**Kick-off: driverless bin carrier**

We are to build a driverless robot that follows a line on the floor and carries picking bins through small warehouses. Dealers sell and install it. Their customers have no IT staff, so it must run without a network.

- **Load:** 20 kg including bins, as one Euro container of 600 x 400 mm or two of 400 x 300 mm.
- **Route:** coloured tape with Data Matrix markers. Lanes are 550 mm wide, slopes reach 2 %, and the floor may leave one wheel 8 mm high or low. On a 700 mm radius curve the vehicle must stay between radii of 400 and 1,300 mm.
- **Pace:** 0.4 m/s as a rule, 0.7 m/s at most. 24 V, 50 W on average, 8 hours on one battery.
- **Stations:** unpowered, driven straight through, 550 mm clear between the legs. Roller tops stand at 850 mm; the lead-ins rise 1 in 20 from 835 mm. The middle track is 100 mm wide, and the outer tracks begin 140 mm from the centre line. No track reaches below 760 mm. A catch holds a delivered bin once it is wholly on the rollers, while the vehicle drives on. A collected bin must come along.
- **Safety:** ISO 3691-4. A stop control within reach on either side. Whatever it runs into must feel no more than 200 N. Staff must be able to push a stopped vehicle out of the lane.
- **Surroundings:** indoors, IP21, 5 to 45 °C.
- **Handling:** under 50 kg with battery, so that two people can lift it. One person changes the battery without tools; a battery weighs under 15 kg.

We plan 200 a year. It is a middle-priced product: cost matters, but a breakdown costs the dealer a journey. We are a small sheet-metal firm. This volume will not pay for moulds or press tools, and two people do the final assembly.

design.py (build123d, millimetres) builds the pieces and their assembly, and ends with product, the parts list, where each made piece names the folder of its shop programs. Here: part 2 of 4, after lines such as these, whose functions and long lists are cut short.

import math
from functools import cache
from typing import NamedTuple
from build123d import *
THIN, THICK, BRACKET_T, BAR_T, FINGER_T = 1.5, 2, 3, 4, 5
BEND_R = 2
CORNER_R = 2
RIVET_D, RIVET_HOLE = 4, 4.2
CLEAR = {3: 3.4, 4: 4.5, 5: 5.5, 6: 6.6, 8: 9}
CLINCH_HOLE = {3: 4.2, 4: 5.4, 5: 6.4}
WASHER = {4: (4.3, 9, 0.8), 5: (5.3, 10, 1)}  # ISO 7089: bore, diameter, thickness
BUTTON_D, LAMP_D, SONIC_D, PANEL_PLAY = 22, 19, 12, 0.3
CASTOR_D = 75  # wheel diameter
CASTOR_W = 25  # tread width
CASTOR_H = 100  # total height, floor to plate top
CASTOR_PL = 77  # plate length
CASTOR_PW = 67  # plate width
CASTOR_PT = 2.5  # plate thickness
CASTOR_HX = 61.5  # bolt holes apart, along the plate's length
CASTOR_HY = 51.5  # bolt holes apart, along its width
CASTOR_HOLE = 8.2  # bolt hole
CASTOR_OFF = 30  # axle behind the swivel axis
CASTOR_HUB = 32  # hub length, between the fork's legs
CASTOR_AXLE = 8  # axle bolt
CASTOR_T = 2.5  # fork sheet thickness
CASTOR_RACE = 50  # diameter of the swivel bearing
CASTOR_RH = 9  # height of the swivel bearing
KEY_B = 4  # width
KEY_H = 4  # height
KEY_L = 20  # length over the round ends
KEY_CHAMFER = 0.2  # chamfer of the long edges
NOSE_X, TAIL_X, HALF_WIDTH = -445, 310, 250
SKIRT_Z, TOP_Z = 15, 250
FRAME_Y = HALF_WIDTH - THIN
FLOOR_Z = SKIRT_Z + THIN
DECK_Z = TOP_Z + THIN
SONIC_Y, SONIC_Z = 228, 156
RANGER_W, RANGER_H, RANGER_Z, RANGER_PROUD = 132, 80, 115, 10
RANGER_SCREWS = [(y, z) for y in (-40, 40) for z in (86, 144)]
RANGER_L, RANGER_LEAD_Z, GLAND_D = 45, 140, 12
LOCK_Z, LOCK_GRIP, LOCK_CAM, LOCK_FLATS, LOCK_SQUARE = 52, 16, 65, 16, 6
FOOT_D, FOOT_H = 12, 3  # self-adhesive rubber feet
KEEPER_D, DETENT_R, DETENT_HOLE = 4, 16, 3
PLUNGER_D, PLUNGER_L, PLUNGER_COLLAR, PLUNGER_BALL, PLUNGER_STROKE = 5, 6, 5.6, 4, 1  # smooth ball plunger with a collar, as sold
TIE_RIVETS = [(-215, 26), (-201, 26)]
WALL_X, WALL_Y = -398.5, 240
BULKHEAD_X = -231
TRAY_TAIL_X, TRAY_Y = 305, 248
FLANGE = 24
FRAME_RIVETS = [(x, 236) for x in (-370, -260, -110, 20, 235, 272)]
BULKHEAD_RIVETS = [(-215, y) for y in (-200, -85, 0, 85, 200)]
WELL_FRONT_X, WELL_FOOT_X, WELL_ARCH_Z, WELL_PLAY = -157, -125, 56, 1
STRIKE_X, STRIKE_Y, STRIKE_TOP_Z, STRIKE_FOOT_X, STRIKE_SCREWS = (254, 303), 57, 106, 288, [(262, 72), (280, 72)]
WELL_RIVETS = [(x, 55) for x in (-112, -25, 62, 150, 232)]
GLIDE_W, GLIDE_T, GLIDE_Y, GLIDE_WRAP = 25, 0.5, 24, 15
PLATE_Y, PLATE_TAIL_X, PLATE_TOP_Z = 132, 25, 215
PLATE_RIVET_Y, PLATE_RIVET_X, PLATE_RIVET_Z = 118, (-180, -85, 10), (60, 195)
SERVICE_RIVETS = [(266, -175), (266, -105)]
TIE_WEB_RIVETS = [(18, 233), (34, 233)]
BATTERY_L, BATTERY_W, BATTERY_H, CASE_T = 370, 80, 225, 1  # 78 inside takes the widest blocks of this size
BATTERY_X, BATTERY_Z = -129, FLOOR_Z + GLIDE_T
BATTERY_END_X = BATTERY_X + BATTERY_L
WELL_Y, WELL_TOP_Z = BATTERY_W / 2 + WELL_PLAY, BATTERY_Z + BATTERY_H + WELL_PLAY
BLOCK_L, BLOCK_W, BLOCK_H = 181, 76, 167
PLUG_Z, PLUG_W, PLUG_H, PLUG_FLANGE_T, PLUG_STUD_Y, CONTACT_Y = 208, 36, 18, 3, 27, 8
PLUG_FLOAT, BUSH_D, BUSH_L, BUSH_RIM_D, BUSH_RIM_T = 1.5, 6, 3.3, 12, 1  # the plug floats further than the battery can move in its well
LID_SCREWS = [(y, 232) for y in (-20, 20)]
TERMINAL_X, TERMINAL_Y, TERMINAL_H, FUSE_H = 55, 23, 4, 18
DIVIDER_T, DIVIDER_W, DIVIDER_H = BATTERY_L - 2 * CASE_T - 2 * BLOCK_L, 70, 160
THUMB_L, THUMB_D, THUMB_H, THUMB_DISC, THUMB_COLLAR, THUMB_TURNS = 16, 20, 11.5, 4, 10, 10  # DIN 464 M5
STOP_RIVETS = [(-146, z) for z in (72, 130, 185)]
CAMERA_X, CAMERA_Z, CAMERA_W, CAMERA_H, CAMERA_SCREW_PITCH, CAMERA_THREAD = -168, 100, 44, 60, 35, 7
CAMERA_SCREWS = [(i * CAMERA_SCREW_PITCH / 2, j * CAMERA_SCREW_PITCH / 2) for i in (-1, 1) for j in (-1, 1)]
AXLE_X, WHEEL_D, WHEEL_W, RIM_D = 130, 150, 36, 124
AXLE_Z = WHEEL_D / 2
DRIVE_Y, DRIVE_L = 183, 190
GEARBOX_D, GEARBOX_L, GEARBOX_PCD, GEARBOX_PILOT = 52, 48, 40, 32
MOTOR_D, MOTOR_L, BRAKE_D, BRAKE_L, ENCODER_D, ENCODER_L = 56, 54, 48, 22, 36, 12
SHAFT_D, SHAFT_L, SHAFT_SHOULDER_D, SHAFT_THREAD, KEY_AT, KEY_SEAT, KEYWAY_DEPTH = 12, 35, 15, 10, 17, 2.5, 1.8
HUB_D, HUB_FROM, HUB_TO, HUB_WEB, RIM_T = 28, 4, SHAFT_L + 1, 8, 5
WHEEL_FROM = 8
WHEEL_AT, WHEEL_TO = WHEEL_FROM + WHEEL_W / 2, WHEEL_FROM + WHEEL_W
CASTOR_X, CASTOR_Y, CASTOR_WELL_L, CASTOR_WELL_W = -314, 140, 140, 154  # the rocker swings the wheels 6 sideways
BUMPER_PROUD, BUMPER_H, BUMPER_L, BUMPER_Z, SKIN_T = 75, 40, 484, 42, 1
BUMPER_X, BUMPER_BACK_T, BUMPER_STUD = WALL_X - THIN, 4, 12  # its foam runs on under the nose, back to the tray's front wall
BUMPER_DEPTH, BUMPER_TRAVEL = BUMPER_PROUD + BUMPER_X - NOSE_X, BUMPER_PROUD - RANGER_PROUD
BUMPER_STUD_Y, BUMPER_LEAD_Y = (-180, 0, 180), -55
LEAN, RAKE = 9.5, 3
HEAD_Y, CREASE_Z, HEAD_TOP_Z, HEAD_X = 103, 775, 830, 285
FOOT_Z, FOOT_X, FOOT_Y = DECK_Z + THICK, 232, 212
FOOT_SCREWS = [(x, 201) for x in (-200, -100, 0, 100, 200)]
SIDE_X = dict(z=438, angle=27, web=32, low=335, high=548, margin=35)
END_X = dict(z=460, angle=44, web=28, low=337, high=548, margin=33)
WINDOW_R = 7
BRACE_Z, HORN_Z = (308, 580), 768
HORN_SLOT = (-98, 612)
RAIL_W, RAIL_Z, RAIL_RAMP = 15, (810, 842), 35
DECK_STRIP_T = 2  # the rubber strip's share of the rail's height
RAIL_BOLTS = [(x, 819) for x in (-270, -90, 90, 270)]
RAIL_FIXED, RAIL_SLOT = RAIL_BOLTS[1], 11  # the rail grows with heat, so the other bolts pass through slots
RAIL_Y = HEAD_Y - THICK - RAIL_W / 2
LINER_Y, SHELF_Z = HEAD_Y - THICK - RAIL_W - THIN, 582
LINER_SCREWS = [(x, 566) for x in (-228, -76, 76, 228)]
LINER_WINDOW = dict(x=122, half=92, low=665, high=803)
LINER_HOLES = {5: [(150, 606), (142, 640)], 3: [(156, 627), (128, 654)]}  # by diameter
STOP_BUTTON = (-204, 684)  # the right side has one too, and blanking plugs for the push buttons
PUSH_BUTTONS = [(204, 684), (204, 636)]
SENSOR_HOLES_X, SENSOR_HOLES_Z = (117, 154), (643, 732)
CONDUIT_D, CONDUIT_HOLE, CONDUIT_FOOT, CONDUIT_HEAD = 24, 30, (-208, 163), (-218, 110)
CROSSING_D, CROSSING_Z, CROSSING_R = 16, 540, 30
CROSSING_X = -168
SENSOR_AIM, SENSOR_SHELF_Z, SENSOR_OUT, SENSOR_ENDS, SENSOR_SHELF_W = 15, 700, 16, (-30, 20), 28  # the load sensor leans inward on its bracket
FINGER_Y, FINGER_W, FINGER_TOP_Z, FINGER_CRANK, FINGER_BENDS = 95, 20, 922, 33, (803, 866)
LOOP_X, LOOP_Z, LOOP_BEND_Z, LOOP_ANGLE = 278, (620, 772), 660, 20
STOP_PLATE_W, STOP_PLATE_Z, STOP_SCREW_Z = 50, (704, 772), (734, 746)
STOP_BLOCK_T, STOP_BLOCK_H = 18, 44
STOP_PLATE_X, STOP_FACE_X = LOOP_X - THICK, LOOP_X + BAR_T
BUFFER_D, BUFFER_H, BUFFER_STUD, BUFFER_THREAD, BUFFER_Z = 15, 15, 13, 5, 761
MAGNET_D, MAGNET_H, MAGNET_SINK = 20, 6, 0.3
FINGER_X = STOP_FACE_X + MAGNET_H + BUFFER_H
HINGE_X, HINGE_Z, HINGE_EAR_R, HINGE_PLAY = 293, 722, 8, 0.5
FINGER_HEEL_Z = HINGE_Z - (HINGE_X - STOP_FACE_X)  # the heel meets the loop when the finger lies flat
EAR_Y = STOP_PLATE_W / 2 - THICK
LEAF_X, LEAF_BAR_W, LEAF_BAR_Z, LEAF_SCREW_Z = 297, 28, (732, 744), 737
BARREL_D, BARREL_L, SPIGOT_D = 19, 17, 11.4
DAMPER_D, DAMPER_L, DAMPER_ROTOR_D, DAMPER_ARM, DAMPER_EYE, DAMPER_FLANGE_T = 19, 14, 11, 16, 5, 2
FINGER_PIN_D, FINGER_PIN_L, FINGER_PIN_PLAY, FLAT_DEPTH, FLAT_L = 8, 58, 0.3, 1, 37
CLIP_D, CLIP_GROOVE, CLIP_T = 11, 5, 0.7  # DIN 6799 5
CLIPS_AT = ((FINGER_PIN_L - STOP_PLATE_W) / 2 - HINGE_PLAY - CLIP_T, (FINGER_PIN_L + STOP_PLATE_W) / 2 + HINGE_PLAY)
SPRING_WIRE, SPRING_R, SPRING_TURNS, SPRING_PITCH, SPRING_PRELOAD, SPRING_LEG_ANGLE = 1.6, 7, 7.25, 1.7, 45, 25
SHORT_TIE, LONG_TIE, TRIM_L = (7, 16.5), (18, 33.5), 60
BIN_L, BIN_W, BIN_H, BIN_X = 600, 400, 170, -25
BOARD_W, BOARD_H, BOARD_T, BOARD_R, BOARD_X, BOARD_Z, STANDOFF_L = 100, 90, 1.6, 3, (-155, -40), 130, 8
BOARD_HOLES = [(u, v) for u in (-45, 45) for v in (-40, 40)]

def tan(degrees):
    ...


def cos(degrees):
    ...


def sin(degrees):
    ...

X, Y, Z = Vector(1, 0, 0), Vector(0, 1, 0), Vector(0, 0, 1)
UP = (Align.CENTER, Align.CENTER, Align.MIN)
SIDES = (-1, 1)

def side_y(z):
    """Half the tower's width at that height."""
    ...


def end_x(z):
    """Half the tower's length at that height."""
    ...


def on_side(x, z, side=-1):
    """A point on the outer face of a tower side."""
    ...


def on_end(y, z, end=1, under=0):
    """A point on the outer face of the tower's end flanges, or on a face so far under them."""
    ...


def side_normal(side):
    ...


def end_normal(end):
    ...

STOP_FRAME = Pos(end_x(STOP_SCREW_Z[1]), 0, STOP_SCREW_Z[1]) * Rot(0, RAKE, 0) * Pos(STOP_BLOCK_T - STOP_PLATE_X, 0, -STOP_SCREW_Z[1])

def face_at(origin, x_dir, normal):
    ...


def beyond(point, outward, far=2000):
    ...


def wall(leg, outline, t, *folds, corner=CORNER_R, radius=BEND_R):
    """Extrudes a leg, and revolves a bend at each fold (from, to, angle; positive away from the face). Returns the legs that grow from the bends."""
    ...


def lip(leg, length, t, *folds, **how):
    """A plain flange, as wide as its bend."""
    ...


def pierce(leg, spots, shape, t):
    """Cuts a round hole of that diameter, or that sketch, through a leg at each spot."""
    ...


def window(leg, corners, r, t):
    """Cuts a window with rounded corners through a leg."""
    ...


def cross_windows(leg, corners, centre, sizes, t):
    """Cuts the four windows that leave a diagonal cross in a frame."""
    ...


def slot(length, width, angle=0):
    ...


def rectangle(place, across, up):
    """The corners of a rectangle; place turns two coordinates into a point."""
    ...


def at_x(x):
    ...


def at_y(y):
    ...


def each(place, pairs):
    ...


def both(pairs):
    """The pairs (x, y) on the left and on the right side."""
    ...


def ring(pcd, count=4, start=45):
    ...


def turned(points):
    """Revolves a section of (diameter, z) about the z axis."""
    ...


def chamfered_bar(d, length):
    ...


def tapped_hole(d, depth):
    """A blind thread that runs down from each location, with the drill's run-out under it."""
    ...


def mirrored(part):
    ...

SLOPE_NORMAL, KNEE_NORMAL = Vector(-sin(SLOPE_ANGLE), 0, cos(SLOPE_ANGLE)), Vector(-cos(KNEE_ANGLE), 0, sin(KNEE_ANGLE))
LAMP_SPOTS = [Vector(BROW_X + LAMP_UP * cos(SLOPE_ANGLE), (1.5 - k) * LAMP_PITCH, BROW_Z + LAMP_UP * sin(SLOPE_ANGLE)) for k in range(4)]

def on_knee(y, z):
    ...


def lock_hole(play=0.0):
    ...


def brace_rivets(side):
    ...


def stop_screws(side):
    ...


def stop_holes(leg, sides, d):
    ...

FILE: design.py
@cache
def make_left_tower_side():
    with BuildPart() as side:
        web = face_at(on_side(0, CREASE_Z), X, side_normal(-1))
        corner = lambda end, z, short=0: on_side(end * (end_x(z) - short), z)
        low, high = FOOT_Z + 9, CREASE_Z - 4
        square = side_normal(-1).get_angle(end_normal(1))
        head, foot, *flanges = wall(web, [corner(-1, FOOT_Z), corner(1, FOOT_Z), corner(1, CREASE_Z), corner(-1, CREASE_Z)], THICK,
                                    (corner(-1, CREASE_Z, 6), corner(1, CREASE_Z, 6), -LEAN), (corner(-1, FOOT_Z, 6), corner(1, FOOT_Z, 6), LEAN - 90),
                                    *[(corner(end, low), corner(end, high), square) for end in SIDES])
        lip(foot, FOOT_Y - side_y(FOOT_Z), THICK)
        spot = at_y(-HEAD_Y)
        for tab in wall(head, rectangle(spot, (-HEAD_X, HEAD_X), (CREASE_Z, HEAD_TOP_Z)), THICK, *[(spot(end * HEAD_X, CREASE_Z + 2), spot(end * HEAD_X, RAIL_Z[0] - 1), 90) for end in SIDES]):
            lip(tab, THICK + RAIL_W, THICK, corner=1)
        for end, flange in zip(SIDES, flanges):
            inward = flange.plane.y_dir
            wall(flange, [corner(end, low), corner(end, low) + inward * FLANGE, corner(end, 720) + inward * FLANGE, corner(end, high) + inward * 17, corner(end, high)], THICK)
            pierce(flange, [on_end(y, z, end) for y, z in brace_rivets(-1)], RIVET_HOLE, THICK)
        stop_holes(flanges[1], [-1], CLEAR[4])
        frame = [corner(end, SIDE_X[z], SIDE_X["margin"]) for end, z in ((-1, "low"), (1, "low"), (1, "high"), (-1, "high"))]
        cross_windows(web, frame, on_side(0, SIDE_X["z"]), SIDE_X, THICK)
        pierce(web, each(on_side, [STOP_BUTTON, *PUSH_BUTTONS]), BUTTON_D + PANEL_PLAY, THICK)
        pierce(web, each(on_side, LINER_SCREWS), CLEAR[4], THICK)
        pierce(web, [on_side(end * x, z) for end in SIDES for x in SENSOR_HOLES_X for z in SENSOR_HOLES_Z], CLEAR[4], THICK)
        pierce(head, each(spot, RAIL_BOLTS), CLEAR[4], THICK)
        pierce(foot, [Vector(x, -y, 0) for x, y in FOOT_SCREWS], CLEAR[5], THICK)
    return side.part


def make_right_tower_side():
    return mirrored(make_left_tower_side())


def make_tower_brace():
    with BuildPart() as brace:
        spot = lambda y, z: on_end(y, z, under=THICK)
        web = face_at(spot(0, END_X["z"]), Y, end_normal(1))
        low, high = BRACE_Z
        half = [(side_y(low) - 4.5, low), (side_y(HORN_Z) - 4.5, HORN_Z), (LINER_Y, HORN_Z), (LINER_Y, high)]
        wall(web, each(spot, half + [(-y, z) for y, z in reversed(half)]), THICK, corner=5)
        frame = [spot(side * (side_y(END_X[z]) - END_X["margin"]), END_X[z]) for side, z in ((-1, "low"), (1, "low"), (1, "high"), (-1, "high"))]
        cross_windows(web, frame, spot(0, END_X["z"]), END_X, THICK)
        pierce(web, each(spot, brace_rivets(-1) + brace_rivets(1)), RIVET_HOLE, THICK)
        pierce(web, [spot(*HORN_SLOT)], slot(12, 26), THICK)
        stop_holes(web, SIDES, CLINCH_HOLE[4])
    return brace.part


def make_tower_liner():
    with BuildPart() as liner:
        web, spot = face_at((0, -LINER_Y, 0), X, Y), at_y(-LINER_Y)
        reach = end_x(SHELF_Z) - 7.5
        half = [(reach, SHELF_Z), (end_x(CREASE_Z) - 7.5, CREASE_Z + 2), (HEAD_X - 3, CREASE_Z + 2), (HEAD_X - 3, HEAD_TOP_Z)]
        shelf, = wall(web, each(spot, half + [(-x, z) for x, z in reversed(half)]), THIN, (spot(-reach + 2, SHELF_Z), spot(reach - 2, SHELF_Z), 90))
        depth = side_y(SHELF_Z) - (THICK + THIN) / cos(LEAN) - LINER_Y
        hem, = lip(shelf, depth, THIN, ((2 - reach, depth), (reach - 2, depth), LEAN - 90))
        lip(hem, 26, THIN)
        pierce(hem, each(on_side, LINER_SCREWS), CLINCH_HOLE[4], THIN)
        pierce(shelf, [Vector(end * x, -CONDUIT_HEAD[1], 0) for end in SIDES for x in (CONDUIT_HEAD[0], CROSSING_X)], CONDUIT_HOLE, THIN)  # cable ways
        pierce(web, each(spot, RAIL_BOLTS), CLEAR[4], THIN)
        for d, holes in LINER_HOLES.items():  # for cable ties and clips
            pierce(web, [spot(end * x, z) for end in SIDES for x, z in holes], d, THIN)
        for end in SIDES:
            x, w = end * LINER_WINDOW["x"], LINER_WINDOW
            window(web, each(spot, [(x, w["low"]), (x + w["half"], w["high"]), (x - w["half"], w["high"])]), WINDOW_R, THIN)
    return liner.part


def deck_line(under=0):
    """The deck with its two ramps, as (x, z), or a line so far under it."""
    angle = math.degrees(math.atan2(RAIL_Z[1] - HEAD_TOP_Z, RAIL_RAMP))
    half = [(HEAD_X, HEAD_TOP_Z - under / cos(angle)), (HEAD_X - RAIL_RAMP - under * tan(angle / 2), RAIL_Z[1] - under)]
    return half + [(-x, z) for x, z in reversed(half)]


def make_deck_rail():
    with BuildPart() as rail:
        with BuildSketch():
            Polygon((HEAD_X, RAIL_Z[0]), *deck_line(DECK_STRIP_T), (-HEAD_X, RAIL_Z[0]), align=None)
            with Locations(RAIL_FIXED):
                Circle(CLEAR[4] / 2, mode=Mode.SUBTRACT)
            with Locations(*[spot for spot in RAIL_BOLTS if spot != RAIL_FIXED]):
                SlotOverall(RAIL_SLOT, CLEAR[4], mode=Mode.SUBTRACT)
        extrude(amount=RAIL_W)
    return rail.part


SENSOR_X = sum(SENSOR_HOLES_X) / 2
SENSOR_WAY = Vector(0, sin(SENSOR_AIM), cos(SENSOR_AIM))


def inside_left(x, z):
    """A point on the inner face of the left tower side."""
    return on_side(x, z) - side_normal(-1) * THICK


SENSOR_SEAT = inside_left(SENSOR_X, SENSOR_SHELF_Z) + SENSOR_WAY.cross(X) * SENSOR_OUT


def make_sensor_bracket():  # it aims the load sensor through the middle of the liner's window
    (front, rear), z, half = SENSOR_HOLES_X, SENSOR_HOLES_Z[0], SENSOR_SHELF_W / 2
    fold = [(SENSOR_X + half, SENSOR_SHELF_Z), (SENSOR_X - half, SENSOR_SHELF_Z)]
    outline = [(front - 9, z - 9), (rear + 9, z - 9), (rear + 9, z + 9), (SENSOR_X + half, SENSOR_SHELF_Z - 20), *fold, (SENSOR_X - half, SENSOR_SHELF_Z - 20), (front - 9, z + 9)]
    with BuildPart() as bracket:
        leg = face_at(inside_left(SENSOR_X, z), X, side_normal(-1))
        shelf, = wall(leg, each(inside_left, outline), THICK, (*each(inside_left, fold), 90 + SENSOR_AIM - LEAN), corner=4)
        lip(shelf, SENSOR_OUT + 10, THICK, corner=4)
        pierce(leg, [inside_left(x, z) for x in SENSOR_HOLES_X], CLINCH_HOLE[4], THICK)
        pierce(shelf, [SENSOR_SEAT], SONIC_D + PANEL_PLAY, THICK)
    return bracket.part


# Load stop

def make_stop_block():
    with BuildPart() as block:
        with BuildSketch():
            with Locations((STOP_SCREW_Z[0] - 8 + STOP_BLOCK_H / 2, 0)):
                RectangleRounded(STOP_BLOCK_H, FINGER_W, 3)
            with Locations(*[(z, 0) for z in STOP_SCREW_Z]):
                Circle(CLEAR[4] / 2, mode=Mode.SUBTRACT)
        extrude(amount=STOP_BLOCK_T)
    return block.part


def make_stop_loop():
    outer, inner = FINGER_Y + FINGER_W / 2, FINGER_Y - FINGER_W / 2
    drop, how = (LOOP_BEND_Z - LOOP_Z[0]) / cos(LOOP_ANGLE), dict(radius=BAR_T + 1, corner=5)
    with BuildPart() as loop:
        spot = at_x(LOOP_X)
        for side in SIDES:
            leg = face_at((LOOP_X, 0, 0), Y, -X)
            bow, = wall(leg, rectangle(spot, (side * inner, side * outer), (LOOP_BEND_Z, LOOP_Z[1])), BAR_T, (spot(side * inner, LOOP_BEND_Z), spot(side * outer, LOOP_BEND_Z), LOOP_ANGLE), **how)
            pierce(leg, each(spot, stop_screws(side)), CLEAR[4], BAR_T)
        half = [(inner, drop - FINGER_W), (inner, 0), (outer, 0), (outer, drop)]
        wall(bow, [spot(y, LOOP_BEND_Z) + bow.plane.y_dir * v for y, v in half + [(-y, v) for y, v in reversed(half)]], BAR_T, corner=12)
    return loop.part


def make_stop_plate():  # its two ears carry the finger's pin, and the taller one the damper
    half, (low, high), foot = STOP_PLATE_W / 2, STOP_PLATE_Z, HINGE_Z - HINGE_EAR_R
    with BuildPart() as plate:
        web, spot = face_at((STOP_PLATE_X, 0, 0), Y, -X), at_x(STOP_PLATE_X)
        ears = list(zip(SIDES, (HINGE_Z + HINGE_EAR_R, HINGE_Z + DAMPER_ARM + HINGE_EAR_R)))
        with BuildSketch(Plane.YZ.offset(STOP_PLATE_X)):
            with Locations((0, (low + high) / 2)):
                RectangleRounded(STOP_PLATE_W, high - low, CORNER_R)
            for side, top in ears:
                with Locations((side * half, (foot + top) / 2)):  # reliefs
                    Rectangle(2 * (BEND_R + THICK), top - foot + 2 * THICK, mode=Mode.SUBTRACT)
        extrude(amount=THICK)
        for side, top in ears:
            ear, = wall(web, rectangle(spot, (0, side * half), (foot, top)), THICK, (spot(side * half, foot), spot(side * half, top), 90))
            lip(ear, HINGE_X + HINGE_EAR_R - STOP_PLATE_X, THICK, corner=HINGE_EAR_R - 1)
            pierce(ear, [Vector(HINGE_X, 0, HINGE_Z)], FINGER_PIN_D + FINGER_PIN_PLAY, THICK)
        pierce(ear, [Vector(HINGE_X, 0, HINGE_Z + DAMPER_ARM)], CLEAR[4], THICK)
        pierce(web, [spot(0, z) for z in STOP_SCREW_Z], CLEAR[4], THICK)
    return plate.part


def make_stop_finger():
    half, (lower, upper) = FINGER_W / 2, FINGER_BENDS
    angle, length = math.degrees(math.atan2(FINGER_CRANK, upper - lower)), math.hypot(FINGER_CRANK, upper - lower)
    how = dict(radius=FINGER_T + 1, corner=5)
    with BuildPart() as finger:
        root, spot = face_at((FINGER_X, 0, 0), Y, -X), at_x(FINGER_X)
        crank, = wall(root, rectangle(spot, (-half, half), (FINGER_HEEL_Z, lower)), FINGER_T, (spot(-half, lower), spot(half, lower), -angle), **how)
        tip, = lip(crank, length, FINGER_T, ((-half, length), (half, length), angle - RAKE), **how)
        lip(tip, FINGER_TOP_Z - upper, FINGER_T, **how)
        pierce(root, [spot(0, z) for z in (LEAF_SCREW_Z, BUFFER_Z)], CLEAR[4], FINGER_T)
    return finger.part


def hinge_plane(y):
    """Across the finger's pin, with x to the rear; it looks to the left."""
    return Plane((HINGE_X, y, HINGE_Z), X, -Y)


def flatted(play):
    """The section of the finger's pin where it has its flat."""
    r = (FINGER_PIN_D + play) / 2
    return Face(Wire.make_circle(r)).cut(beyond(X * (r - FLAT_DEPTH), X)).face()


def make_finger_hinge_leaf():  # a barrel that the pin's flat keys; the spring sits on its spigot and presses up under its lug
    back, (low, high), half = FINGER_X - HINGE_X, LEAF_BAR_Z, BARREL_L / 2
    with BuildPart() as leaf:
        with BuildSketch(hinge_plane(0)):
            Circle(BARREL_D / 2)
            Polygon((0, -BARREL_D / 2), (back, -BARREL_D / 2), (back, low - HINGE_Z), (LEAF_X - HINGE_X, low - HINGE_Z), (0, 0), align=None)
        extrude(amount=half, both=True)
        with Locations((LEAF_X, 0, low)):  # the bar, and the groove in which the finger lies
            Box(FINGER_X + FINGER_T - LEAF_X, LEAF_BAR_W, high - low, align=(Align.MIN, Align.CENTER, Align.MIN))
        with Locations((FINGER_X, 0, low)):
            Box(FINGER_T, FINGER_W + HINGE_PLAY, high - low, align=(Align.MIN, Align.CENTER, Align.MIN), mode=Mode.SUBTRACT)
        with Locations((LEAF_X, 0, low)):
            Box(FINGER_X - LEAF_X, LEAF_BAR_W / 2, low - HINGE_Z - SPRING_R - SPRING_WIRE / 2, align=(Align.MIN, Align.MAX, Align.MAX))
        with BuildSketch(hinge_plane(0)):
            Circle(SPIGOT_D / 2)
        extrude(amount=EAR_Y - HINGE_PLAY)
        extrude(hinge_plane(half) * flatted(FINGER_PIN_PLAY), amount=BARREL_L, dir=-Y, mode=Mode.SUBTRACT)
        with BuildSketch(hinge_plane(FINGER_PIN_L / 2 - FLAT_L + 1)):
            Circle((FINGER_PIN_D + FINGER_PIN_PLAY) / 2)
        extrude(amount=EAR_Y, mode=Mode.SUBTRACT)
        with Locations(Location((FINGER_X, 0, LEAF_SCREW_Z), (0, 90, 0))):
            Hole(CLEAR[4] / 2)
    return leaf.part


def make_finger_pin():  # its flat keys the leaf to the damper
    with BuildPart() as pin:
        turned(chamfered_bar(FINGER_PIN_D, FINGER_PIN_L))
        with BuildSketch(*[Plane.XY.offset(z) for z in CLIPS_AT]):
            Circle(FINGER_PIN_D)
            Circle(CLIP_GROOVE / 2, mode=Mode.SUBTRACT)
        extrude(amount=CLIP_T + 0.05, mode=Mode.SUBTRACT)
        with Locations((FLAT_DEPTH - FINGER_PIN_D / 2, 0, FINGER_PIN_L)):
            Box(FLAT_DEPTH, FINGER_PIN_D, FLAT_L, align=(Align.MAX, Align.CENTER, Align.MAX), mode=Mode.SUBTRACT)
    return pin.part


# The spring's lower leg slants forward on to the stop plate; its upper leg lies under the leaf's lug.
SPRING_WRAP = 360 * SPRING_TURNS - SPRING_LEG_ANGLE
SPRING_L, SPRING_Y = SPRING_PITCH * SPRING_WRAP / 360, -(EAR_Y + BARREL_L / 2) / 2
SPRING_HEADING = Vector(sin(SPRING_LEG_ANGLE), 0, cos(SPRING_LEG_ANGLE))
SPRING_ROOTS = (Vector(HINGE_X - SPRING_R * cos(SPRING_LEG_ANGLE), SPRING_Y - SPRING_L / 2, HINGE_Z + SPRING_R * sin(SPRING_LEG_ANGLE)),
                Vector(HINGE_X, SPRING_Y + SPRING_L / 2, HINGE_Z + SPRING_R))
SPRING_LEGS = ((SPRING_ROOTS[0].X - LOOP_X - SPRING_WIRE / 2 * cos(SPRING_LEG_ANGLE)) / sin(SPRING_LEG_ANGLE), FINGER_X - HINGE_X - 1)
SPRING_TIPS = (SPRING_ROOTS[0] - SPRING_HEADING * SPRING_LEGS[0], SPRING_ROOTS[1] + X * SPRING_LEGS[1])


def make_finger_spring():
    with BuildPart() as spring:
        with BuildSketch(hinge_plane(SPRING_Y)):
            Circle(SPRING_R + SPRING_WIRE / 2 + 0.01)
            Circle(SPRING_R - SPRING_WIRE / 2 - 0.01, mode=Mode.SUBTRACT)
        extrude(amount=(SPRING_L + SPRING_WIRE) / 2 + 0.01, both=True)
        for root, tip, length in zip(SPRING_ROOTS, SPRING_TIPS, SPRING_LEGS):
            with BuildSketch(Plane(root, z_dir=tip - root)):
                Circle(SPRING_WIRE / 2)
            extrude(amount=length)
    return spring.part


# Boards

def make_board():
    with BuildPart() as board:
        with BuildSketch():
            RectangleRounded(BOARD_W, BOARD_H, BOARD_R)
            with Locations(*BOARD_HOLES):
                Circle(1.6, mode=Mode.SUBTRACT)
        extrude(amount=BOARD_T)
    return board.part


make_power_board = make_motor_driver_board = make_controller_board = make_board


# Bought parts

def socket(across, top, depth):
    """Sinks a hexagon socket into a screw's head."""
    extrude(Pos(0, 0, top) * Face(Wire.make_polygon([(*p, 0) for p in ring(across / cos(30), 6, 0)])), amount=-depth, dir=Z, mode=Mode.SUBTRACT)


def hexagon(across, low, high):
    extrude(Pos(0, 0, low) * Face(Wire.make_polygon([(*p, 0) for p in ring(across / cos(30), 6, 0)])), amount=high - low, dir=Z)


def shank(d, length):
    return [(0, -length), (0.76 * d, -length), (d, 0.12 * d - length)]


@cache
def make_button_screw(d, length):  # ISO 7380
    head, height, key = {3: (5.7, 1.65, 2), 4: (7.6, 2.2, 2.5), 5: (9.5, 2.75, 3), 6: (10.5, 3.3, 4)}[d]
    with BuildPart() as screw:
        turned([*shank(d, length), (d, 0), (head, 0), (head, 0.15 * height), (0.9 * head, 0.4 * height), (0.7 * head, 0.75 * height), (0.48 * head, height), (0, height)])
        socket(key, height, 0.55 * height)
    return screw.part


@cache
def make_cap_screw(d, length):  # ISO 4762
    head, key = {4: (7, 3), 5: (8.5, 4)}[d]
    with BuildPart() as screw:
        turned([*shank(d, length), (d, 0), (head, 0), (head, 0.9 * d), (0.9 * head, d), (0, d)])
        socket(key, d, 0.55 * d)
    return screw.part


def make_magnet_screw():  # ISO 10642 M4x10
    with BuildPart() as screw:
        turned([*shank(4, 10), (4, -2.48), (8.96, 0), (0, 0)])
        socket(2.5, 0, 1.5)
    return screw.part


def make_thumb_screw():  # DIN 464 M5x16; its knurl is left smooth
    under = THUMB_H - THUMB_DISC
    with BuildPart() as screw:
        turned([*shank(5, THUMB_L), (5, 0), (THUMB_COLLAR, 0), (THUMB_COLLAR, under), *[(d, under + z) for d, z in chamfered_bar(THUMB_D, THUMB_DISC)[1:]]])
    return screw.part


def make_castor_bolt():  # ISO 4017 M8x16
    with BuildPart() as bolt:
        turned([*shank(8, 16), (8, 0), (0, 0)])
        hexagon(13, 0, 5.3)
    return bolt.part


@cache
def make_lock_nut(d):  # ISO 10511
    across, flats, height = {4: (7, 3.2, 5), 5: (8, 4.7, 6.2), 6: (10, 5.2, 7), 8: (13, 6.8, 9.2)}[d]
    with BuildPart() as nut:
        hexagon(across, 0, flats)
        turned([(0, flats), (0.94 * across, flats), (0.8 * across, height), (0, height)])
        Hole(d / 2)
    return nut.part


@cache
def make_clinch_nut(d):
    body = {4: 7.9, 5: 8.7}[d]
    with BuildPart() as nut:
        turned([(d, -0.9), (CLINCH_HOLE[d], -0.9), (CLINCH_HOLE[d], 0), (body, 0), (body, 2), (d, 2)])
    return nut.part


@cache
def make_stud(d, length):
    with BuildPart() as stud:
        turned([(0, 0), (d, 0), (d, length - 0.12 * d), (0.76 * d, length), (0, length)])
    return stud.part


@cache
def make_tube(bore, d, length):
    """Standoffs and washers."""
    with BuildPart() as tube:
        turned([(bore, 0), (d, 0), (d, length), (bore, length)])
    return tube.part


def make_nose_standoff():
    with BuildPart() as standoff:
        hexagon(7, 0, WALL_X - NOSE_X - THIN)
        Hole(2)
    return standoff.part


@cache
def make_blind_rivet(grip):
    with BuildPart() as rivet:
        turned([(2.4, 1.7), (5.5, 1.4), (8.4, 0.6), (8.4, 0), (RIVET_D, 0), (RIVET_D, -grip), (5.8, -grip), (5.8, -grip - 2), (RIVET_D, -grip - 4), (0, -grip - 4), (0, 0.5), (2.4, 0.5)])
    return rivet.part


def make_e_clip():  # DIN 6799 5
    with BuildPart() as clip:
        with BuildSketch():
            Circle(CLIP_D / 2)
            Circle(CLIP_GROOVE / 2, mode=Mode.SUBTRACT)
            Rectangle(CLIP_D, 4.1, align=(Align.MAX, Align.CENTER), mode=Mode.SUBTRACT)
        extrude(amount=CLIP_T)
    return clip.part


def make_rubber_foot():
    with BuildPart() as foot:
        turned([(0, 0), (FOOT_D, 0), (FOOT_D, -FOOT_H / 2), (FOOT_D - 1.9, -FOOT_H), (0, -FOOT_H)])
    return foot.part


def make_buffer():
    floor = BUFFER_H - BUFFER_THREAD
    with BuildPart() as buffer:
        turned([*shank(4, BUFFER_STUD), (4, 0), (BUFFER_D, 0), (BUFFER_D, BUFFER_H), (4, BUFFER_H), (4, floor), (0, floor)])
    return buffer.part


def make_pot_magnet():  # its face lies on z = 0
    with BuildPart() as magnet:
        turned([(8.96, 0), (MAGNET_D, 0), (MAGNET_D, 0.5 - MAGNET_H), (MAGNET_D - 1, -MAGNET_H), (CLEAR[4], -MAGNET_H), (CLEAR[4], -MAGNET_SINK - 2.23), (8.96, -MAGNET_SINK)])
    return magnet.part


def make_damper_case():
    with BuildPart() as case:
        with BuildSketch(hinge_plane(EAR_Y)):
            Circle(DAMPER_D / 2)
        extrude(amount=DAMPER_L)
        with BuildSketch(hinge_plane(EAR_Y)):  # its arm is screwed to the plate's ear
            with Locations((0, DAMPER_ARM / 2)):
                SlotCenterToCenter(DAMPER_ARM, 2 * DAMPER_EYE, rotation=90)
        extrude(amount=DAMPER_FLANGE_T)
        with BuildSketch(hinge_plane(EAR_Y)):
            Circle(DAMPER_ROTOR_D / 2 + 0.05)
            with Locations((0, DAMPER_ARM)):
                Circle(CLEAR[4] / 2)
        extrude(amount=DAMPER_L, mode=Mode.SUBTRACT)
    return case.part


def make_damper_rotor():
    with BuildPart() as rotor:
        with BuildSketch(hinge_plane(EAR_Y - 0.2)):
            Circle(DAMPER_ROTOR_D / 2)
            add(flatted(0.1), mode=Mode.SUBTRACT)
        extrude(amount=DAMPER_L - 0.2)
    return rotor.part


def make_cable_tie(width, reach, corner=3):  # on an adhesive base; its ratchet is left out
    with BuildPart() as tie:
        with BuildSketch(Plane.YZ):
            with Locations((0, (reach + 3) / 2)):
                RectangleRounded(width + 2, reach - 1, corner + 1)
                RectangleRounded(width, reach - 3, corner, mode=Mode.SUBTRACT)
        extrude(amount=1.8, both=True)
        Box(19, 19, 3, align=UP)
    return tie.part


def make_edge_trim():  # it straddles an edge that runs along x
    with BuildPart() as trim:
        with BuildSketch(Plane.YZ):
            with Locations((0, -1.5)):
                RectangleRounded(THICK + 3, 6, 1)
            Rectangle(THICK, 6, align=(Align.CENTER, Align.MAX), mode=Mode.SUBTRACT)
        extrude(amount=TRIM_L / 2, both=True)
    return trim.part


def make_gland():  # M12 x 1.5, drawn tight on its cable
    with BuildPart() as gland:
        turned([(0, -8), (GLAND_D - 1.4, -8), (GLAND_D, -7.3), (GLAND_D, 13), (14.4, 13), (14.4, 16), (12.6, 19), (9, 21), (0, 21)])
        hexagon(15, 0, 5)
        hexagon(15, 6, 13)
        Hole(2.4)
    return gland.part


def make_gland_nut():
    with BuildPart() as nut:
        hexagon(18, 0, 5)
        Hole(GLAND_D / 2)
    return nut.part


def make_grommet(bore):  # its lower lip tapers, to be pushed through the hole
    hole, rim, barb = CONDUIT_HOLE, CONDUIT_HOLE + 7, CONDUIT_HOLE + 3
    with BuildPart() as grommet:
        turned([(bore, 2.2), (rim - 2, 2.2), (rim, 1), (rim, 0), (hole, 0), (hole, -THIN), (barb, -THIN), (barb, -THIN - 0.5), (hole, -THIN - 2.2), (bore, -THIN - 2.2)])
    return grommet.part


def make_glide_strip():  # it runs out to the tray's edge and is folded round it
    with BuildPart() as strip:
        with BuildSketch(Plane.XZ) as section:
            Polygon((WELL_FOOT_X, FLOOR_Z), (TRAY_TAIL_X, FLOOR_Z), (TRAY_TAIL_X, SKIRT_Z), (TRAY_TAIL_X - GLIDE_WRAP, SKIRT_Z), (TRAY_TAIL_X - GLIDE_WRAP, SKIRT_Z - GLIDE_T),
                    (TRAY_TAIL_X + GLIDE_T, SKIRT_Z - GLIDE_T), (TRAY_TAIL_X + GLIDE_T, BATTERY_Z), (WELL_FOOT_X, BATTERY_Z), align=None)
            fillet(section.vertices().group_by(Axis.X)[-1], GLIDE_T)
        extrude(amount=GLIDE_W / 2, both=True)
    return strip.part


def make_deck_strip():  # it keeps the load in place when the brakes drop, and runs on down both ramps, where no bin can catch its ends
    with BuildPart() as strip:
        with BuildSketch():
            Polygon(*deck_line(), *reversed(deck_line(DECK_STRIP_T)), align=None)
        extrude(amount=RAIL_W)
    return strip.part


CONDUIT_ENDS = Vector(*CONDUIT_FOOT, TOP_Z + THIN / 2), Vector(*CONDUIT_HEAD, SHELF_Z + THIN / 2)
CONDUIT_WAY = (CONDUIT_ENDS[1] - CONDUIT_ENDS[0]).normalized()


def make_conduit():  # its corrugations are left smooth
    with BuildPart() as conduit:
        length = (CONDUIT_ENDS[1] - CONDUIT_ENDS[0]).length
        turned([(CONDUIT_D - 3, -8), (CONDUIT_D, -8), (CONDUIT_D, length + 8), (CONDUIT_D - 3, length + 8)])
    return conduit.part


def in_conduit(z, dx=0, dy=0):
    """A point at that height, so far off the upright conduit's middle."""
    return CONDUIT_ENDS[0] + CONDUIT_WAY * ((z - CONDUIT_ENDS[0].Z) / CONDUIT_WAY.Z) + Vector(dx, dy, 0)


# The crossing runs down through the right shelf, behind the front brace's top bar, and up through the left shelf.
CROSSING_ENDS = (CROSSING_X, CONDUIT_HEAD[1]), (CONDUIT_HEAD[0], -CONDUIT_HEAD[1])
CROSSING = [Vector(*CROSSING_ENDS[0], SHELF_Z + 8), Vector(*CROSSING_ENDS[0], CROSSING_Z), Vector(CONDUIT_HEAD[0], CONDUIT_HEAD[1] + CONDUIT_HEAD[0] - CROSSING_X, CROSSING_Z),
            Vector(*CROSSING_ENDS[1], CROSSING_Z), Vector(*CROSSING_ENDS[1], SHELF_Z + 8)]


def make_crossing_conduit():  # its corrugations are left smooth
    with BuildPart() as conduit:
        with BuildLine() as path:
            FilletPolyline(*CROSSING, radius=CROSSING_R)
        with BuildSketch(Plane(CROSSING[0])):
            Circle(CROSSING_D / 2)
            Circle(CROSSING_D / 2 - 1.5, mode=Mode.SUBTRACT)
        sweep(path=path.wire())
    return conduit.part


# The gear motor, in the drive's coordinates
MOTOR_FROM = -GEARBOX_L
BRAKE_FROM = MOTOR_FROM - MOTOR_L
ENCODER_FROM = BRAKE_FROM - BRAKE_L
ROTOR_SHAFT_D = 6
KEY_PLANE = Plane((SHAFT_D / 2 - KEY_SEAT, 0, KEY_AT), Z, X)


def make_gearbox_housing():
    bore = SHAFT_SHOULDER_D + 0.06
    with BuildPart() as housing:
        turned([(bore, 2.5), (GEARBOX_PILOT, 2.5), (GEARBOX_PILOT, 0), (GEARBOX_D, 0), (GEARBOX_D, MOTOR_FROM), (12, MOTOR_FROM), (12, MOTOR_FROM + 3),
                (42, MOTOR_FROM + 3), (42, -15), (bore, -15)])
        with Locations(*ring(GEARBOX_PCD)):
            Cylinder(2.5, 11, align=(Align.CENTER, Align.CENTER, Align.MAX), mode=Mode.SUBTRACT)
    return housing.part


def make_gearbox_output():
    with BuildPart() as output:
        turned([(0, SHAFT_L), (SHAFT_D - 1, SHAFT_L), (SHAFT_D, SHAFT_L - 0.5), (SHAFT_D, HUB_FROM), (SHAFT_SHOULDER_D, HUB_FROM), (SHAFT_SHOULDER_D, -15.1),
                (38, -15.1), (38, -22), (0, -22)])
        with Locations((0, 0, SHAFT_L)):  # DIN 332 D M4
            tapped_hole(4, SHAFT_THREAD)
        with Locations(*[(u, v, -22) for u, v in ring(25, 3, 0)]):  # planets
            Cylinder(8, 22.8, align=(Align.CENTER, Align.CENTER, Align.MAX))
        with BuildSketch(KEY_PLANE):
            SlotOverall(KEY_L, KEY_B)
        extrude(amount=KEY_H, mode=Mode.SUBTRACT)
    return output.part


def make_shaft_key():
    with BuildPart() as key:
        with BuildSketch():
            SlotOverall(KEY_L, KEY_B)
        extrude(amount=KEY_H)
        chamfer(key.faces().sort_by(Axis.Z)[0].edges() + key.faces().sort_by(Axis.Z)[-1].edges(), KEY_CHAMFER)
    return key.part


def make_motor_stator():
    bore = ROTOR_SHAFT_D + 0.06
    with BuildPart() as stator:
        turned([(bore, MOTOR_FROM), (MOTOR_D - 2, MOTOR_FROM), (MOTOR_D, MOTOR_FROM - 1), (MOTOR_D, BRAKE_FROM + 1), (MOTOR_D - 2, BRAKE_FROM), (bore, BRAKE_FROM), (bore, BRAKE_FROM + 7),
                (29, BRAKE_FROM + 7), (29, MOTOR_FROM - 7), (bore, MOTOR_FROM - 7)])
    return stator.part


def make_motor_rotor():
    d, tail = ROTOR_SHAFT_D, ENCODER_FROM - 6
    with BuildPart() as rotor:
        turned([(0, -23), (8.5, -23), (8.5, MOTOR_FROM + 3.5), (d, MOTOR_FROM + 3.5), (d, MOTOR_FROM - 7.1), (28, MOTOR_FROM - 7.1), (28, BRAKE_FROM + 7.1), (d, BRAKE_FROM + 7.1), (d, tail), (0, tail)])
    return rotor.part


def make_brake():
    with BuildPart() as brake:
        turned([(36, BRAKE_FROM), (BRAKE_D, BRAKE_FROM), (BRAKE_D, ENCODER_FROM), (8, ENCODER_FROM), (8, BRAKE_FROM - 5.4), (36, BRAKE_FROM - 5.4)])
    return brake.part


def make_brake_disc():
    with BuildPart() as disc:
        turned([(ROTOR_SHAFT_D, BRAKE_FROM - 0.2), (34, BRAKE_FROM - 0.2), (34, BRAKE_FROM - 5.2), (ROTOR_SHAFT_D, BRAKE_FROM - 5.2)])
    return disc.part


def make_encoder():
    with BuildPart() as encoder:
        turned([(28, ENCODER_FROM), (ENCODER_D, ENCODER_FROM), (ENCODER_D, ENCODER_FROM - ENCODER_L), (0, ENCODER_FROM - ENCODER_L), (0, ENCODER_FROM - 7), (28, ENCODER_FROM - 7)])
    return encoder.part


# The drive wheel

def make_wheel_hub():
    bore, near, far, inner = SHAFT_D + 0.02, WHEEL_AT - HUB_WEB / 2, WHEEL_AT + HUB_WEB / 2, RIM_D - 2 * RIM_T
    with BuildPart() as hub:
        turned([(bore, HUB_FROM + 0.4), (bore + 0.8, HUB_FROM), (HUB_D, HUB_FROM), (HUB_D + 2, near), (inner - 2, near), (inner, WHEEL_FROM), (RIM_D, WHEEL_FROM),
                (RIM_D, WHEEL_TO), (inner, WHEEL_TO), (inner - 2, far), (HUB_D + 2, far), (HUB_D, HUB_TO), (bore, HUB_TO)])
        with BuildSketch():  # keyway to DIN 6885
            Rectangle(SHAFT_D / 2 + KEYWAY_DEPTH, KEY_B, align=(Align.MIN, Align.CENTER))
        extrude(amount=HUB_TO, mode=Mode.SUBTRACT)
    return hub.part


def make_tyre():
    with BuildPart() as tyre:
        turned([(RIM_D, WHEEL_FROM), (WHEEL_D, WHEEL_FROM), (WHEEL_D, WHEEL_TO), (RIM_D, WHEEL_TO)])
        fillet(tyre.edges().filter_by(GeomType.CIRCLE).group_by(SortBy.RADIUS)[-1], 4)
    return tyre.part


# The swivel castor

def make_castor_plate():
    with BuildPart() as plate:
        with Locations((0, 0, -CASTOR_PT / 2)):
            Box(CASTOR_PL, CASTOR_PW, CASTOR_PT)
        fillet(plate.edges().filter_by(Axis.Z), 2.5 * CASTOR_PT)
        with GridLocations(CASTOR_HX, CASTOR_HY, 2, 2):
            Hole(CASTOR_HOLE / 2)
        with Locations((0, 0, -CASTOR_PT)):  # upper ball race
            Cone(0.36 * CASTOR_RACE, 0.46 * CASTOR_RACE, 0.45 * CASTOR_RH, rotation=(180, 0, 0), align=(Align.CENTER, Align.CENTER, Align.MIN))
        floor = CASTOR_PT + CASTOR_RH + CASTOR_T
        with Locations((0, 0, -floor / 2 - 0.2)):  # king pin, riveted under the fork
            Cylinder(CASTOR_AXLE / 2 + 1, floor + 0.4 - CASTOR_PT)
        with Locations((0, 0, -floor - 0.2)):
            Cone(0.8 * CASTOR_AXLE + 1, 0.6 * CASTOR_AXLE, 0.3 * CASTOR_AXLE, rotation=(180, 0, 0), align=(Align.CENTER, Align.CENTER, Align.MIN))
        Cylinder(0.8 * CASTOR_AXLE, CASTOR_PT, mode=Mode.SUBTRACT)  # the pin's head lies sunk in the plate
    return plate.part

def make_castor_fork():
    top, axle = -CASTOR_PT - CASTOR_RH, CASTOR_D / 2 - CASTOR_H
    with BuildPart() as fork:
        with BuildSketch(Plane.YZ):  # bent sheet: a crown and two legs
            with Locations((0, top - CASTOR_H)):
                RectangleRounded(CASTOR_HUB + 2 * CASTOR_T, 2 * CASTOR_H, 2.5 * CASTOR_T)
                RectangleRounded(CASTOR_HUB, 2 * CASTOR_H - 2 * CASTOR_T, 1.5 * CASTOR_T, mode=Mode.SUBTRACT)
        extrude(amount=2 * CASTOR_D, both=True)
        with BuildSketch(Plane.XZ):  # outline from the side
            with Locations((-CASTOR_OFF, axle)):
                Circle(1.3 * CASTOR_AXLE)
            with Locations((0, top - CASTOR_RH / 2)):
                Rectangle(CASTOR_RACE, CASTOR_RH)
            make_hull()
        extrude(amount=CASTOR_D, both=True, mode=Mode.INTERSECT)
        with Locations((0, 0, top)):  # lower ball race
            Cone(CASTOR_RACE / 2, 0.46 * CASTOR_RACE, 0.5 * CASTOR_RH, align=(Align.CENTER, Align.CENTER, Align.MIN))
        with Locations((0, 0, top)):
            Cylinder(CASTOR_AXLE / 2 + 1.1, 3 * CASTOR_RH, mode=Mode.SUBTRACT)
        with Locations(Location((-CASTOR_OFF, 0, axle), (90, 0, 0))):
            Cylinder(CASTOR_AXLE / 2, CASTOR_HUB + 2 * CASTOR_T + 1.6 * CASTOR_AXLE)
        for side in (-1, 1):  # bolt head and nut
            with BuildSketch(Plane((-CASTOR_OFF, side * (CASTOR_HUB / 2 + CASTOR_T), axle), (1, 0, 0), (0, side, 0))):
                RegularPolygon(0.8 * CASTOR_AXLE, 6, major_radius=False)
            extrude(amount=0.65 * CASTOR_AXLE)
    return fork.part


def make_castor_wheel():
    with BuildPart() as wheel:
        with Locations(Location((-CASTOR_OFF, 0, CASTOR_D / 2 - CASTOR_H), (90, 0, 0))):
            Cylinder(CASTOR_D / 2, CASTOR_W)
        fillet(wheel.edges().filter_by(GeomType.CIRCLE), 0.16 * CASTOR_W)
        for side in (-1, 1):
            with Locations(Location((-CASTOR_OFF, side * CASTOR_W / 2, CASTOR_D / 2 - CASTOR_H), (90, 0, 0))):
                Cylinder(0.38 * CASTOR_D, 0.06 * CASTOR_W, mode=Mode.SUBTRACT)  # the rim lies in from the tread
                Cylinder(0.33 * CASTOR_D, 0.6 * CASTOR_W, mode=Mode.SUBTRACT)
        with Locations(Location((-CASTOR_OFF, 0, CASTOR_D / 2 - CASTOR_H), (90, 0, 0))):
            Cylinder(0.9 * CASTOR_AXLE + 2, CASTOR_HUB - 0.4)
            Cylinder(CASTOR_AXLE / 2 + 0.1, 2 * CASTOR_HUB, mode=Mode.SUBTRACT)
    return wheel.part


# Panel units: the panel's face lies on z = 0.

@cache
def make_panel_body(d, bezel, proud, deep, face=0):
    """A threaded barrel with a bezel, which may have a seat for a lens or a button."""
    with BuildPart() as body:
        turned([(0, -deep), (d, -deep), (d, 0), (bezel, 0), (bezel, proud - 1), (bezel - 2, proud), (0, proud)])
        if face:
            Cylinder(face / 2, proud, align=UP, mode=Mode.SUBTRACT)
    return body.part


@cache
def make_panel_nut(d):
    with BuildPart() as nut:
        hexagon(d + 3, 0, 3)
        Hole(d / 2)
    return nut.part


@cache
def make_lens(d, height):
    with BuildPart() as lens:
        Cylinder(d / 2, height, align=UP)
        fillet(lens.edges().group_by(Axis.Z)[-1], min(height / 2, 2))
    return lens.part


def make_push_button():
    with BuildPart() as button:
        add(make_panel_body(BUTTON_D, 26, 3, 22, 18))
        add(make_lens(17, 3.5))
    return button.part


def make_stop_button_head():
    with BuildPart() as head:
        turned([(0, 0), (18, 0), (18, 15), (28, 15), (30, 17), (30, 24), (0, 24)])
        fillet(head.edges().group_by(Axis.Z)[-1], 4)
    return head.part


def make_main_switch():
    with BuildPart() as switch:
        add(make_panel_body(BUTTON_D, 30, 6, 34))
        with Locations((0, 0, 6)):
            Box(26, 7, 12, align=UP)
    return switch.part


def make_lock_barrel():
    with BuildPart() as barrel:
        extrude(lock_hole(), amount=LOCK_GRIP - 0.2, dir=-Z)
        turned([(0, 0), (23, 0), (23, 1.5), (21, 2.5), (0, 2.5)])
        Hole(6.55)
    return barrel.part


def make_lock_plug():
    with BuildPart() as plug:
        turned([(0, 2.5), (13, 2.5), (13, -LOCK_GRIP), (0, -LOCK_GRIP)])
        with Locations((0, 0, -LOCK_GRIP - 1.9)):
            Box(LOCK_SQUARE, LOCK_SQUARE, 1.9, align=UP)
            Cylinder(2, 8, align=UP, mode=Mode.SUBTRACT)
        with Locations((0, 0, 2.5)):  # keyway
            Box(7.5, 2, 20, mode=Mode.SUBTRACT)
    return plug.part


def make_lock_cam():
    with BuildPart() as cam:
        with BuildSketch(Plane.XY.offset(-LOCK_GRIP)):
            with Locations((LOCK_CAM / 2 - 4, 0)):
                RectangleRounded(LOCK_CAM + 8, 16, 4)
            Rectangle(LOCK_SQUARE, LOCK_SQUARE, mode=Mode.SUBTRACT)
        extrude(amount=-2)
    return cam.part


def make_range_sensor():
    """Its window looks along +z; its feet stand on the tray's front wall."""
    depth = WALL_X - NOSE_X + RANGER_PROUD
    with BuildPart() as sensor:
        with BuildSketch(Plane.XY.offset(depth)):
            RectangleRounded(RANGER_W, RANGER_H, 5)
        extrude(amount=-RANGER_L)
        chamfer(sensor.edges().group_by(Axis.Z)[-1], 2)
        with BuildSketch(Plane.XY.offset(depth)):  # windows
            with Locations((8, -17)):
                RectangleRounded(72, 30, 4)
            with Locations((0, 18)):
                RectangleRounded(112, 16, 3)
        extrude(amount=-3, mode=Mode.SUBTRACT)
        with Locations((-48, 18, depth - 3), (-4, -17, depth - 3), (22, -17, depth - 3)):
            Cylinder(6, 2, align=UP)
        with Locations(*[(y, z - RANGER_Z, 0) for y, z in RANGER_SCREWS]):
            Cylinder(6, depth - RANGER_L, align=UP)
            Cylinder(2, 11, align=UP, mode=Mode.SUBTRACT)
    return sensor.part


def make_load_sensor():  # its lens looks along +z
    tail, lens = SENSOR_ENDS
    with BuildPart() as sensor:
        turned([(d, tail + z) for d, z in chamfered_bar(SONIC_D, lens - tail)])
    return sensor.part


def make_track_camera():
    with BuildPart() as camera:
        Box(CAMERA_W, CAMERA_W, CAMERA_H, align=UP)
        fillet(camera.edges().filter_by(Axis.Z), 4)
        with Locations(*CAMERA_SCREWS):
            Cylinder(1.5, CAMERA_THREAD, align=UP, mode=Mode.SUBTRACT)
        turned([(0, 0), (18, 0), (18, -12), (0, -12)])  # lens, in a tube that screens it from the lights
        with Locations(*[(u, v, -1) for u, v in ring(29, 8)]):  # ring light
            Cylinder(2.5, 2)
    return camera.part


def make_lead_block():
    with BuildPart() as block:
        Box(BLOCK_L, BLOCK_W, BLOCK_H, align=UP)
        fillet(block.edges(), 3)
        with Locations(*[(end * TERMINAL_X, TERMINAL_Y, BLOCK_H) for end in SIDES]):
            Cylinder(6, TERMINAL_H, align=UP)
    return block.part


def make_fuse_holder():
    with BuildPart() as holder:
        Box(40, 16, FUSE_H, align=UP)
        fillet(holder.edges().filter_by(Axis.Z), 3)
    return holder.part


def make_drawer_connector(male):
    """Its flange seats on z = 0; the plug's nose reaches through two sheets into the socket."""
    apart, pocket = THICK + FOOT_H + CASE_T, 14
    nose = apart + pocket - 2.5
    with BuildPart() as connector:
        Box(2 * PLUG_STUD_Y + 16, PLUG_H + 4, PLUG_FLANGE_T, align=UP)
        Box(PLUG_W, PLUG_H, 20, align=UP)
        with Locations((-PLUG_STUD_Y, 0), (PLUG_STUD_Y, 0)):
            Hole(BUSH_D / 2 + PLUG_FLOAT if male else CLEAR[4] / 2)
        play = 0 if male else 1.2
        with BuildSketch():
            Trapezoid(PLUG_W - 6 + play, PLUG_H - 6 + play, 75)  # polarised
        extrude(amount=-nose if male else pocket, mode=Mode.ADD if male else Mode.SUBTRACT)
        if male:  # a lead-in that finds the socket, and sprung contacts that press on its pads
            chamfer(connector.edges().group_by(Axis.Z)[0], 2.5)
            with Locations(*[(side * CONTACT_Y, 0, -apart - pocket) for side in SIDES]):
                Cylinder(2.5, pocket, align=UP)
    return connector.part


def make_plug_bush():  # the nut clamps it, and leaves the plug free under its rim
    bore, top = WASHER[4][0], BUSH_L + BUSH_RIM_T
    with BuildPart() as bush:
        turned([(bore, 0), (BUSH_D, 0), (BUSH_D, BUSH_L), (BUSH_RIM_D, BUSH_L), (BUSH_RIM_D, top), (bore, top)])
    return bush.part



def make_bumper_back():
    with BuildPart() as back:
        Box(BUMPER_H - 2 * SKIN_T, BUMPER_L, BUMPER_BACK_T, align=(Align.CENTER, Align.CENTER, Align.MAX))
        with Locations(*[(0, y) for y in BUMPER_STUD_Y]):
            add(make_stud(5, BUMPER_STUD))
        with Locations((0, -BUMPER_LEAD_Y)):  # the cable's sleeve
            Cylinder(5, BUMPER_STUD, align=UP)
    return back.part


def make_bumper_foam():
    with BuildPart() as foam:
        with Locations((-BUMPER_BACK_T, 0)):
            Box(BUMPER_DEPTH - BUMPER_BACK_T - SKIN_T, BUMPER_L, BUMPER_H - 2 * SKIN_T, align=(Align.MAX, Align.CENTER, Align.CENTER))
    return foam.part


def make_bumper_skin():  # its black stripes are print
    h, d, t = BUMPER_H / 2, BUMPER_PROUD, SKIN_T
    with BuildPart() as skin:
        with BuildSketch(Plane.ZX):
            Polygon((h, 0), (h - t, 0), (h - t, t - d), (t - h, t - d), (t - h, 0), (-h, 0), (-h, t - d), (t - h, -d), (h - t, -d), (h, t - d), align=None)
        extrude(amount=BUMPER_L / 2, both=True)
    return skin.part


# The latch's detent

DETENT_SINK = PLUNGER_BALL / 2 - math.sqrt(PLUNGER_BALL ** 2 - DETENT_HOLE ** 2) / 2


def make_plunger_body():
    with BuildPart() as body:
        turned([(PLUNGER_BALL + 0.1, 0), (PLUNGER_COLLAR, 0), (PLUNGER_COLLAR, 1), (PLUNGER_D, 1), (PLUNGER_D, PLUNGER_L - 0.3), (PLUNGER_D - 0.6, PLUNGER_L), (0, PLUNGER_L),
                (0, PLUNGER_L - 0.5), (PLUNGER_BALL + 0.1, PLUNGER_L - 0.5)])
    return body.part


def make_plunger_ball():
    with BuildPart() as ball:
        with Locations((0, 0, PLUNGER_BALL / 2 - DETENT_SINK)):
            Sphere(PLUNGER_BALL / 2)
    return ball.part


def make_bin():
    rib, foot = 12, 10
    with BuildPart() as box:
        with BuildSketch():
            RectangleRounded(BIN_L - 2 * rib, BIN_W - 2 * rib, 8)
        extrude(amount=BIN_H)
        for z in (foot, BIN_H - 28, BIN_H - 3):  # rims
            with BuildSketch(Plane.XY.offset(z)):
                RectangleRounded(BIN_L, BIN_W, 10)
            extrude(amount=3)
        for low, along, across in ((foot, (250, 272, 284), (150, 172, 184)), (BIN_H - 28, (), (75,))):  # ribs at the corners, and under the rim at the ends
            with BuildSketch(Plane.XY.offset(low)):
                with Locations(*[(0, side * y) for side in SIDES for y in across]):
                    Rectangle(BIN_L, 3)
                for x in along:
                    with Locations((-x, 0), (x, 0)):
                        Rectangle(3, BIN_W)
            extrude(amount=BIN_H - low)
        for side in SIDES:  # along the sides, the second rim dips in the middle, and four short ribs stand on it
            face = Plane.XZ.offset(side * BIN_W / 2)
            with BuildSketch(face):
                Polygon((-248.5, BIN_H - 3), (-248.5, BIN_H - 29), (248.5, BIN_H - 29), (248.5, BIN_H - 3), align=None)
            extrude(amount=-side * rib, mode=Mode.SUBTRACT)
            dip = [(way * x, BIN_H - z) for way in SIDES for x, z in ((250, 28), (150, 28), (60, 38))[::-way]]
            with BuildSketch(face):
                Polygon(*dip, *[(x, z + 3) for x, z in reversed(dip)], align=None)
                for x, z in dip[1:-1]:
                    with Locations((x, z + 1)):
                        Rectangle(3, BIN_H - z - 1, align=(Align.CENTER, Align.MIN))
            extrude(amount=-side * rib)
        for z in range(foot + 26, BIN_H - 40, 26):  # rungs between the corner ribs
            with BuildSketch(Plane.XY.offset(z)):
                with Locations((-261, 0), (261, 0)):
                    Rectangle(22, BIN_W)
                with Locations((0, -161), (0, 161)):
                    Rectangle(BIN_L, 22)
            extrude(amount=2)
        with Locations((0, 0, BIN_H - 58)):  # hand grips
            Box(BIN_L, 130, 3, align=UP)
        for end in SIDES:
            with Locations((end * (BIN_L - rib) / 2, 0, BIN_H - 55)):
                Box(rib, 130, 52, align=UP, mode=Mode.SUBTRACT)
        with BuildSketch(Plane.XY.offset(3)):
            RectangleRounded(BIN_L - 2 * rib - 5, BIN_W - 2 * rib - 5, 5.5)
        extrude(amount=BIN_H, mode=Mode.SUBTRACT)
    return box.part


# Where every copy stands

def at(point, axis, x_dir=None):
    return Location(Plane(origin=point, x_dir=x_dir, z_dir=axis))


def lifted(places, height, flip=False):
    """The places moved along their own z, and turned over for what sits on the far face."""
    return [p * Pos(0, 0, height) * Rot(180 * flip, 0, 0) for p in places]


def under_floor(pairs):
    return [at((x, y, SKIRT_Z), -Z) for x, y in pairs]


def on_axles(spots, z):
    return [axle * Pos(u, v, z) for axle in AXLES for u, v in spots]


def on_stops(x, spots, axis=X):
    return [STOP_FRAME * at((x, side * FINGER_Y + dy, z), axis) for side in SIDES for dy, z in spots]


def board_place(side, k):
    return at((BOARD_X[k], side * (PLATE_Y - THICK + STANDOFF_L), BOARD_Z), Y * side, X * -side)


ABOUT = Rot(0, 0, 180)
AXLES = [at((AXLE_X, side * DRIVE_Y, AXLE_Z), Y * side, Z) for side in SIDES]
BRACKETS = [Pos(AXLE_X, 0, 0) * ABOUT, Pos(AXLE_X, 0, 0)]
CASTORS = [Pos(CASTOR_X, side * CASTOR_Y, CASTOR_H) * ABOUT for side in SIDES]
STOPS = [STOP_FRAME * Pos(0, side * FINGER_Y, 0) for side in SIDES]
STOP_BUTTONS = [at(on_side(*STOP_BUTTON, side), side_normal(side)) for side in SIDES]
BUTTONS, BLANKS = ([at(on_side(*spot, side), side_normal(side)) for spot in PUSH_BUTTONS] for side in SIDES)
LAMPS = [at(spot, SLOPE_NORMAL, Y) for spot in LAMP_SPOTS]
SONICS = [at(on_knee(side * SONIC_Y, SONIC_Z), KNEE_NORMAL, Y) for side in SIDES]
LOCK = [at((TAIL_X, 0, LOCK_Z), X, Y)]
BLOCK_X = [BATTERY_X + BATTERY_L / 2 + end * (BLOCK_L + DIVIDER_T) / 2 for end in SIDES]
BLOCK_TOP_Z = BATTERY_Z + CASE_T + BLOCK_H
BAY_FACES = ((WALL_X, -X), (BULKHEAD_X + THICK, X))
SENSOR = at(SENSOR_SEAT, SENSOR_WAY, X)

AT = {
    "Tower liner": [Location(), ABOUT], "Tower brace": [ABOUT, Location()],
    "Side panel": [at((0, y, 0), -Y, X) for y in (-FRAME_Y, HALF_WIDTH)],
    "Deck rail": [at((0, side * RAIL_Y + RAIL_W / 2, 0), -Y, X) for side in SIDES],
    "Glide strip": [Pos(0, side * GLIDE_Y, 0) for side in SIDES],
    "Frame rivet": under_floor(both(FRAME_RIVETS)), "Bulkhead rivet": under_floor(BULKHEAD_RIVETS), "Well rivet": under_floor(both(WELL_RIVETS)),
    "Plate rivet": under_floor(both([(x, PLATE_RIVET_Y) for x in PLATE_RIVET_X]) + SERVICE_RIVETS),
    "Web rivet": [at((BULKHEAD_X + 2 * THICK, y, z), X) for y, z in TIE_WEB_RIVETS + [(side * PLATE_RIVET_Y, z) for side in SIDES for z in PLATE_RIVET_Z]],
    "Bracket rivet": [at((x, side * (WELL_Y + THICK), z), Y * side) for side in SIDES for x, z in STOP_RIVETS],
    "Tie rivet": [at((x, y, DECK_Z), Z) for x, y in TIE_RIVETS],
    "Lid screw": [at((x, y, z), way) for x, way in ((BATTERY_X, -X), (BATTERY_END_X, X)) for y, z in LID_SCREWS],
    "Strike washer": under_floor(STRIKE_SCREWS),
    "Brace rivet": [at(on_end(y, z, end), end_normal(end)) for side in SIDES for end in SIDES for y, z in brace_rivets(side)],
    "Liner screw": [at(on_side(x, z, side), side_normal(side)) for side in SIDES for x, z in LINER_SCREWS],
    "Grommet": [Pos(*CONDUIT_FOOT, DECK_Z), Pos(*CONDUIT_HEAD, SHELF_Z + THIN)], "Crossing grommet": [Pos(*end, SHELF_Z + THIN) for end in CROSSING_ENDS[::-1]],
    "Bumper nut": [at((WALL_X + THIN, y, BUMPER_Z), X) for y in BUMPER_STUD_Y],
    "Cable gland": [at((WALL_X + THIN, 0, RANGER_LEAD_Z), X, Y), at((BULKHEAD_X, BUMPER_LEAD_Y, BUMPER_Z), -X, Y)],
